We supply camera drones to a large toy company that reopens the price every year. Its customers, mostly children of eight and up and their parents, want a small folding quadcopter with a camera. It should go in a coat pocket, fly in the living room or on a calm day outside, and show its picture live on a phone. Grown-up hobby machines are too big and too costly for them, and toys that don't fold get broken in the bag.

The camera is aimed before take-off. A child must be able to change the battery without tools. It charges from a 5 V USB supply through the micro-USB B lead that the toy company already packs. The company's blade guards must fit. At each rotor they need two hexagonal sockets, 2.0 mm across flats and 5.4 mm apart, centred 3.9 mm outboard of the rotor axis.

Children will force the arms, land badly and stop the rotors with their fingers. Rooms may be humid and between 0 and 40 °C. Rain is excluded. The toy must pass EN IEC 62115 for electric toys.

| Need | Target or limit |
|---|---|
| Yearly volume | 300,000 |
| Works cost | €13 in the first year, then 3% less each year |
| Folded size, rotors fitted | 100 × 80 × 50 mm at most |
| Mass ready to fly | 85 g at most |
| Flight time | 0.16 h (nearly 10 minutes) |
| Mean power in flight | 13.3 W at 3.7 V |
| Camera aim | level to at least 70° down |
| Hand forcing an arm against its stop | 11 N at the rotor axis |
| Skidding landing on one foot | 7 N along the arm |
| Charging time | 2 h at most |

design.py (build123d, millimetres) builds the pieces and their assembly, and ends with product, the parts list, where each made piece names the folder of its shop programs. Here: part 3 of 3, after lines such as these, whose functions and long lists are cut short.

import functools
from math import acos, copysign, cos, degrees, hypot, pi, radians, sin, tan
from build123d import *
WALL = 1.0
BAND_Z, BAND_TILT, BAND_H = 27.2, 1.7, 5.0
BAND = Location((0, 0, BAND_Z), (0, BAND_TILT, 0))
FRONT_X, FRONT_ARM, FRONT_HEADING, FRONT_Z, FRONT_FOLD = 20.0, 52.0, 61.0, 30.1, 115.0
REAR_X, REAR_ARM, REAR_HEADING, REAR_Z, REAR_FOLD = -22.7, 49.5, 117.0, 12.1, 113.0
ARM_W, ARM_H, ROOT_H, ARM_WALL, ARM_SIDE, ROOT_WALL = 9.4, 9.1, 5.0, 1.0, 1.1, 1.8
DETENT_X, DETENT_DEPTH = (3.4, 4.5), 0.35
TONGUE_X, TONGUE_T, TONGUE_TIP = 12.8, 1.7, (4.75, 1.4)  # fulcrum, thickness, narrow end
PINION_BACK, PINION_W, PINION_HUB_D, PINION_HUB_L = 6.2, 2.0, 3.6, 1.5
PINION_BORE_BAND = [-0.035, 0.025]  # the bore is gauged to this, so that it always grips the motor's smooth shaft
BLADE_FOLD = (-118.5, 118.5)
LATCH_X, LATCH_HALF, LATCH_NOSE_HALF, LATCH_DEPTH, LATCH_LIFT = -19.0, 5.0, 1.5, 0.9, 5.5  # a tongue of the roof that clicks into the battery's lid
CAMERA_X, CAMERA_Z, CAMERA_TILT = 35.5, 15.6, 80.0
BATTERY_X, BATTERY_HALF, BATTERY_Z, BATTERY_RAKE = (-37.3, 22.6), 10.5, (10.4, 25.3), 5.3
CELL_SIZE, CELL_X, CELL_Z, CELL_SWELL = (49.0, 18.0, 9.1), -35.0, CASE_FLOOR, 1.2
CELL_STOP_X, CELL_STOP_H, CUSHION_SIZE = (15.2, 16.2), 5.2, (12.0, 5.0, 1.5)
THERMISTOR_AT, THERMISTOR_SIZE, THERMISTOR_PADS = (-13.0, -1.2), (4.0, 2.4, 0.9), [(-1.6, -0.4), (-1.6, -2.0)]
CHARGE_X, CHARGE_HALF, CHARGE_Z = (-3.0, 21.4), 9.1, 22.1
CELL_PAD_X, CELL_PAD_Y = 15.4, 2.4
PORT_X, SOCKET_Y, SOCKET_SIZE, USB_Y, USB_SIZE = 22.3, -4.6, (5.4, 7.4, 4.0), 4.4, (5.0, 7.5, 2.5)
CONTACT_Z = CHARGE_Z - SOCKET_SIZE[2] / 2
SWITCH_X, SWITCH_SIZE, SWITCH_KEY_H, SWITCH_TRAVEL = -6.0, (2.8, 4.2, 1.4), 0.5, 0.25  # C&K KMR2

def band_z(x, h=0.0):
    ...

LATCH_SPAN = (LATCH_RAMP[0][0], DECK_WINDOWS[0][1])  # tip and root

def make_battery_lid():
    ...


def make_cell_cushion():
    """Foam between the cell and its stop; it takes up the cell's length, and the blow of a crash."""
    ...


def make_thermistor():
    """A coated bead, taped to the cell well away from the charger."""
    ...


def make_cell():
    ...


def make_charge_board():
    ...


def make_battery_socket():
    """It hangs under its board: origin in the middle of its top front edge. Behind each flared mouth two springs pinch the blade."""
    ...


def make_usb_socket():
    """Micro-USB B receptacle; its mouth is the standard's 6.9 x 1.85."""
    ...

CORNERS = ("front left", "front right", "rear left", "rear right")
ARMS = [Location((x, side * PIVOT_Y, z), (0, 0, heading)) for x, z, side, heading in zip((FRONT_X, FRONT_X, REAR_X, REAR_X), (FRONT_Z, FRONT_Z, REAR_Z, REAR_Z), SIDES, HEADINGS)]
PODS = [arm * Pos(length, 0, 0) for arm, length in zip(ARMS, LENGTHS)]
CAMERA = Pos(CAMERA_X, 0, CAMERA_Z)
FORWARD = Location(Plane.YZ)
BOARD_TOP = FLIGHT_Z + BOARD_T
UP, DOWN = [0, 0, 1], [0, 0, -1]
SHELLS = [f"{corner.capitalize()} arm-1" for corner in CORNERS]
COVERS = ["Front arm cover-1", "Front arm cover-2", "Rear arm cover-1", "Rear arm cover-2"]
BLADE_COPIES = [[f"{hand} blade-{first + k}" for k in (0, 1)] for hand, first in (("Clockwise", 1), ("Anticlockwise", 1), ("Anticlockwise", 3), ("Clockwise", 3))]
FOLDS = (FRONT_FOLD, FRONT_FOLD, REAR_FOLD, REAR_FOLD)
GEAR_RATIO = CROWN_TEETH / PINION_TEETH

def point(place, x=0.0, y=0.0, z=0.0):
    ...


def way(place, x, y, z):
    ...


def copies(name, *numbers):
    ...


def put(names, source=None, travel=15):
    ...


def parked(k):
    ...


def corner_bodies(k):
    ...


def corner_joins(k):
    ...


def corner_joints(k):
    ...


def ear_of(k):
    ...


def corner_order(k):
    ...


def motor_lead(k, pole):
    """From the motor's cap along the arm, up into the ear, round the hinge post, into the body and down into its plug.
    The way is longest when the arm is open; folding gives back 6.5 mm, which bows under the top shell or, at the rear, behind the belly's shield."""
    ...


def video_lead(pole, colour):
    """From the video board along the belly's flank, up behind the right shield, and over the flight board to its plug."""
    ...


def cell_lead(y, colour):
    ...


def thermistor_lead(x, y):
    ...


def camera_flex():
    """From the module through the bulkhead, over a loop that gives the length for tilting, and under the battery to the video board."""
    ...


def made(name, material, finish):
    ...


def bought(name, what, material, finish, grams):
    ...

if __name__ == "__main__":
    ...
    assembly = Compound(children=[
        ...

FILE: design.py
        Location() * make_battery_lid(),  # Battery lid-1
        Pos(CELL_X, 0, CELL_Z) * make_cell(),  # Cell-1
        Pos(CELL_STOP_X[0] - CUSHION_SIZE[2], 0, CELL_Z + CELL_STOP_H / 2) * FORWARD * make_cell_cushion(),  # Cell cushion-1
        Pos(*THERMISTOR_AT, CELL_Z + CELL_SIZE[2]) * make_thermistor(),  # Thermistor-1
        Pos(0, 0, CHARGE_Z) * make_charge_board(),  # Charge board-1
        Pos(PORT_X, SOCKET_Y, CHARGE_Z) * make_battery_socket(),  # Battery socket-1
        Pos(PORT_X, USB_Y, CHARGE_Z) * make_usb_socket(),  # USB socket-1
    ])

    BLACK, MILKY = "#2c2c2e plastic", "white plastic"
    MOTOR, SWITCH, MODULE_NAME = "coreless brushed motor 716, 3.7 V 4 W, 50000 rpm, two CW and two CCW", "tact switch KMR2, 32 V 50 mA", "camera module 720p with lens and flex"
    ALL = range(len(CORNERS))
    product = {
        "name": "Folding mini camera quadcopter",
        "yearly": 300000,
        "pieces": {name: piece for entry in [
            *[made(name, "ABS", BLACK) for name in ("Body", "Top shell", "Belly cover", "Front left arm", "Front right arm", "Rear left arm", "Rear right arm", "Front arm cover", "Rear arm cover",
                                                    "Hub", "Hub cap", "Camera front", "Camera back", "Left cheek", "Right cheek", "Battery tray", "Battery lid")],
            *[made(name, "PC", MILKY) for name in ("Side diffuser", "Nose diffuser", "Tail diffuser")],
            *[made(name, "PP", "#38383a plastic") for name in ("Clockwise blade", "Anticlockwise blade")],
            made("Faceplate", "PC", "black plastic"), made("Pinion", "PA6", MILKY), made("Crown gear", "acetal (POM)", MILKY),
            made("Rotor shaft", "stainless steel 304", "stainless steel"), made("Contact blade", "brass C260", "tin"), *[made(name, "foam", "black foam") for name in ("Foam frame", "Foam cover", "Cell cushion")],
            made("Flight board", "FR4", "green"), made("Charge board", "FR4", "green"),
            bought("Motor can", MOTOR, "steel", "nickel", 2.8), bought("Motor shaft", MOTOR, "steel", "stainless steel", 0.08),
            bought("Bush", "sintered bronze flanged bush 1.5 x 3 x 1.5, flange 3.8 x 0.3, oiled with synthetic oil", "sintered bronze", "bronze", 0.06),
            bought("Camera module", MODULE_NAME, "plastic", "black plastic", 0.3), bought("Lens", MODULE_NAME, "glass", "#27455c plastic", 0.02),
            bought("Power switch", SWITCH, "plastic", "stainless steel", 0.02), bought("Switch plunger", SWITCH, "plastic", "black plastic", 0.01),
            bought("Motor socket", "PicoBlade header 53047, 2 poles, 2 A on AWG 28", "PA6", MILKY, 0.06), bought("Motor plug", "PicoBlade plug 51021, 2 poles, 2 A on AWG 28", "PA6", MILKY, 0.04),
            bought("Video socket", "PicoBlade header 53047, 3 poles, 1.5 A", "PA6", MILKY, 0.08), bought("Video plug", "PicoBlade plug 51021, 3 poles, 1.5 A", "PA6", MILKY, 0.05),
            bought("Video board", "Wi-Fi video board 3.7 V 0.8 W with antenna", "FR4", "green", 2.2),
            bought("Cell", "lithium polymer cell 911849, 3.7 V 680 mAh 25C", "aluminium", "aluminium", 13.6), bought("Thermistor", "NTC thermistor 10k B3950 with leads", "plastic", "black plastic", 0.02),
            bought("Battery socket", "blade socket for batteries, 2 poles, 8 A", "PA6", "black plastic", 0.3), bought("USB socket", "micro-USB B socket, 5 V 1.8 A", "stainless steel", "stainless steel", 0.2),
            {name: {"bought": "ORING 4x1"} for name in ("Camera ring", "Hinge ring")},
            {name: {"bought": "TAPPING 1.2x4"} for name in ("Arm screw", "Tip screw", "Camera screw", "Cheek screw")},
            {"Hub screw": {"bought": "TAPPING 1.2x3"}, "Board screw": {"bought": "TAPPING 1.4x4"}},
            {name: {"bought": "TAPPING 1.4x6"} for name in ("Hinge screw", "Belly screw")},
            {"Tail screw": {"bought": "TAPPING 1.4x8"}},
        ] for name, piece in entry.items()},
        "bodies": {
            "frame": ["Body-1"],
            **{name: members for k in ALL for name, members in corner_bodies(k).items()},
            "camera": ["Camera front-1", "Camera back-1", "Faceplate-1", "Camera module-1", "Lens-1", "Camera screw-1"],
            "battery": ["Battery tray-1", "Battery lid-1", "Cell-1", "Cell cushion-1", "Thermistor-1", "Charge board-1", "Battery socket-1", "USB socket-1"],
            "plunger": ["Switch plunger-1"],
        },
        "joins": [
            *[join for k in ALL for join in corner_joins(k)],
            ["Lens-1", "Camera module-1", "glue"], ["Faceplate-1", "Camera front-1", "glue"], ["Camera module-1", "Camera front-1", "glue"],
            ["Foam frame-1", "Flight board-1", "glue"], ["Foam cover-1", "Foam frame-1", "glue"], ["Cell cushion-1", "Battery tray-1", "glue"],  # self-adhesive foam
            ["Cell-1", "Battery tray-1", "glue"], ["Thermistor-1", "Cell-1", "glue"],  # tape, 0.1 thick and not drawn
            *[[part, "Flight board-1", "solder"] for part in ("Power switch-1", "Video socket-1", "Contact blade-1", "Contact blade-2")],
            ["Battery socket-1", "Charge board-1", "solder"], ["USB socket-1", "Charge board-1", "solder"],
            *[[f"Motor plug-{k + 1}", f"Motor socket-{k + 1}", "press"] for k in ALL], ["Video plug-1", "Video socket-1", "press"],  # friction locks, which fingers undo
            ["Battery lid-1", "Battery tray-1", "weld"],  # ultrasonic; the lid is drawn as welded, without the energy director that it is moulded with
        ],
        "joints": [
            *[joint for k in ALL for joint in corner_joints(k)],
            {"name": "camera tilt", "type": "hinge", "on": "frame", "moves": "camera", "at": point(CAMERA), "axis": [0, 1, 0], "range": [0, CAMERA_TILT], "holds_by": ["Camera ring-1", "Camera front-1"]},
            {"name": "battery", "type": "slide", "on": "frame", "moves": "battery", "at": [0, 0, CONTACT_Z], "axis": [-1, 0, 0], "range": [0, 62], "comes_out": True, "holds_by": ["Body-1", "Battery lid-1"]},
            {"name": "switch", "type": "slide", "on": "frame", "moves": "plunger", "at": [SWITCH_X, 0, BOARD_TOP + SWITCH_SIZE[2]], "axis": DOWN, "range": [0, SWITCH_TRAVEL]},
        ],
        "stops": [
            *[{"joint": f"{CORNERS[k]} fold", "at": at, "between": [SHELLS[k], "Body-1"]} for k in ALL for at in (0, FOLDS[k])],
            *[{"joint": f"{CORNERS[k]} blade {b + 1}", "at": at, "between": [BLADE_COPIES[k][b], f"Hub cap-{k + 1}"]} for k in ALL for b in (0, 1) for at in BLADE_FOLD],
            {"joint": "camera tilt", "at": 0, "between": ["Camera front-1", "Left cheek-1"]}, {"joint": "camera tilt", "at": CAMERA_TILT, "between": ["Camera back-1", "Left cheek-1"]},
            {"joint": "battery", "at": 0, "between": ["Battery tray-1", "Body-1"]},
        ],
        "couples": [{"follows": f"{CORNERS[k]} motor", "drive": f"{CORNERS[k]} rotor", "ratio": GEAR_RATIO, "between": [f"Pinion-{k + 1}", f"Crown gear-{k + 1}"]} for k in ALL],
        # The motor has 0.68 ohm and gives 0.69 mN m an ampere above 0.1 A, through the gears at 82%: rated is at its 4 W, peak at the 1.5 A to which the controller holds it by its shunt.
        # A rotor hovers at 8600 rpm on 1.5 mN m and 0.8 A. With 0.07 ohm in the pack, full throttle lifts 1.6 times the weight on a full cell, 1.3 times on a half-full one, and 1.2 times at 3.5 V, where the aircraft lands.
        "drives": [{"joint": f"{CORNERS[k]} rotor", "by": [f"Motor can-{k + 1}", f"Motor shaft-{k + 1}"], "rated": 0.002, "peak": 0.0029, "speed": 65000} for k in ALL],
        "limbs": [
            *[{"name": f"{CORNERS[k]} detent", "of": COVERS[k], "box": [[DETENT_X[0] - 0.5, -4, -3.5], [TONGUE_X, 4, 0]], "at": point(ARMS[k], TONGUE_X, 0, (TONGUE_T - ROOT_H) / 2), "axis": way(ARMS[k], 0, 1, 0), "range": [0, 3.0]} for k in ALL],
            {"name": "battery latch", "of": "Body-1", "box": [[LATCH_SPAN[0] - 0.3, -LATCH_HALF - 0.3, BATTERY_Z[1] - LATCH_DEPTH - 0.3], [LATCH_SPAN[1], LATCH_HALF + 0.3, BAND_Z + 1.2]],
             "at": [LATCH_SPAN[1], 0, round(band_z(LATCH_SPAN[1]) - WALL / 2, 2)], "axis": [0, 1, 0], "range": [0, LATCH_LIFT]},
        ],
        "followers": [*[{"joint": f"{CORNERS[k]} detent", "between": [f"{CORNERS[k]} detent", ear_of(k)], "toward": -1} for k in ALL],
                      {"joint": "battery latch", "between": ["battery latch", "Battery lid-1"], "toward": -1}],
        # Rails
        #   +3V0, 0.1 A: regulator on the flight board, for controller, radio, inertial sensor and barometer, which all sit on that board.
        #   VBUS 5 V, 0.45 A: micro-USB socket to the charger on the charge board; two leads to its thermistor, which is taped to the cell.
        # Loads and inputs
        #   Each motor, 0.8 A hovering and 1.5 A peak: its own 5.7 A low-side MOSFET with flywheel diode and 20 milliohm shunt, motor socket and plug, two AWG 28 leads through the hinge.
        #   Front right and rear left take the CW motors (red to plus, blue), front left and rear right the CCW ones (white to plus, black).
        #   The shunts go to two analogue inputs of the controller, which stops all four motors within 50 ms when a rotor is blocked.
        #   Video board, 0.25 A: high-side MOSFET, video socket and plug, three AWG 30 leads (supply, ground, serial). Camera module: the flex from the video board.
        #   Light band: LEDs under the flight board, on one MOSFET. Power key: tact switch to the controller, which then opens all six MOSFETs and sleeps.
        # A motor comes with its plug: its leads are laid into the root through the slit in the flank. The rear and video plugs go up through the roof's notches before the flight board is fitted.
        "cables": [
            *[motor_lead(k, pole) for k in ALL for pole in (1, -1)],
            *[video_lead(pole, colour) for pole, colour in ((-1, "red"), (0, "yellow"), (1, "black"))],
            cell_lead(CELL_PAD_Y, "red"), cell_lead(-CELL_PAD_Y, "black"), *[thermistor_lead(*pad) for pad in THERMISTOR_PADS],
            camera_flex(),
        ],
        "order": [
            *[step for k in ALL for step in corner_order(k)],
            {"group": "left cheek", "steps": [put("Left cheek-1"), put("Camera ring-1", [0, -1, 0], 5)]},
            {"group": "right cheek", "steps": [put("Right cheek-1"), put("Camera ring-2", [0, 1, 0], 5)]},
            {"group": "camera", "steps": [put("Camera front-1"), put(["Camera module-1", "Lens-1"], [-1, 0, 0], 10), put("Faceplate-1", [1, 0, 0], 5), put("Camera back-1", [-1, 0, 0], 8), put("Camera screw-1", [-1, 0, 0], 12),
                                          put("@left cheek", [0, 1, 0], 6), put("@right cheek", [0, -1, 0], 6)]},
            {"group": "belly", "steps": [put("Belly cover-1"), put("Video board-1", UP), put(copies("Board screw", 2, 3), UP), put("@camera", UP, 20), put(copies("Cheek screw", 1, 2), UP, 10),
                                         put(copies("Hinge ring", 3, 4), UP, 5)]},
            {"group": "flight board", "steps": [put("Flight board-1"), put(["Power switch-1", "Switch plunger-1"], UP, 5), put([*copies("Motor socket", 1, 2, 3, 4), "Video socket-1", "Foam frame-1"], UP, 8), put("Foam cover-1", UP, 5),
                                                put(copies("Contact blade", 1, 2), DOWN, 5)]},
            {"group": "charge board", "steps": [put("Charge board-1"), put(["Battery socket-1", "USB socket-1"], DOWN, 6)]},
            {"group": "battery", "steps": [put("Battery tray-1"), put("Cell cushion-1", UP), put("Cell-1", UP), put("Thermistor-1", UP), put("@charge board", UP), put("Battery lid-1", UP, 8)]},
            put("Body-1"), put("@rear left arm", DOWN, 25), put("@rear right arm", DOWN, 25), put("@belly", DOWN, 25), put([*copies("Hinge screw", 3, 4), *copies("Belly screw", 1, 2)], DOWN, 10),
            put("@flight board", UP, 20), put("Board screw-1", UP, 8), put(copies("Hinge ring", 1, 2), UP, 8),
            put("@front left arm", UP, 40), put("@front right arm", UP, 40), put([*copies("Side diffuser", 1, 2), "Nose diffuser-1", "Tail diffuser-1"], way(BAND, 0, 0, 1), 10),
            put([*copies("Motor plug", 1, 2, 3, 4), "Video plug-1"], UP, 8), put("Top shell-1", UP, 20), put([*copies("Hinge screw", 1, 2), *copies("Tail screw", 1, 2)], DOWN, 35),
            put("@battery", [-1, 0, 0], 70),
        ],
        "show": [
            {"light": True, "seconds": 0.3},
            {"move": {"camera tilt": 60, **{f"{corner} rotor": 1440 for corner in CORNERS}}, "seconds": 2.5, "steady": True},
            {"move": {"camera tilt": 0, **{joint: angle + 1440 * joint.endswith("rotor") for k in ALL for joint, angle in parked(k).items()}}, "seconds": 1},
            {"move": {f"{corner} fold": REAR_FOLD for corner in CORNERS[2:]}, "seconds": 1},
            {"move": {f"{corner} fold": FRONT_FOLD for corner in CORNERS[:2]}, "seconds": 1},
        ],
        "balances": True,
        "tolerances": {"Pinion": {"features": [{"at": [0, 0, PINION_W / 2], "size": PINION_BORE_BAND}]}},
        # The loads are the rotors' thrust on a full cell, a hand that forces the arms against their stops, and a landing that skids on one leg.
        "spec": {"grams": 76, "volts": 3.7, "watts": 13.3, "run_hours": 0.16,
                 "loads": [*[{"on": f"Hub-{k + 1}", "newtons": 0.32, "way": UP} for k in ALL], *[{"joint": f"{corner} fold", "newtons": 11} for corner in CORNERS],
                           {"on": COVERS[0], "newtons": 7, "way": way(ARMS[0], 1, 0, 0), "at": point(PODS[0], z=1 - FRONT_Z)}]},
    }
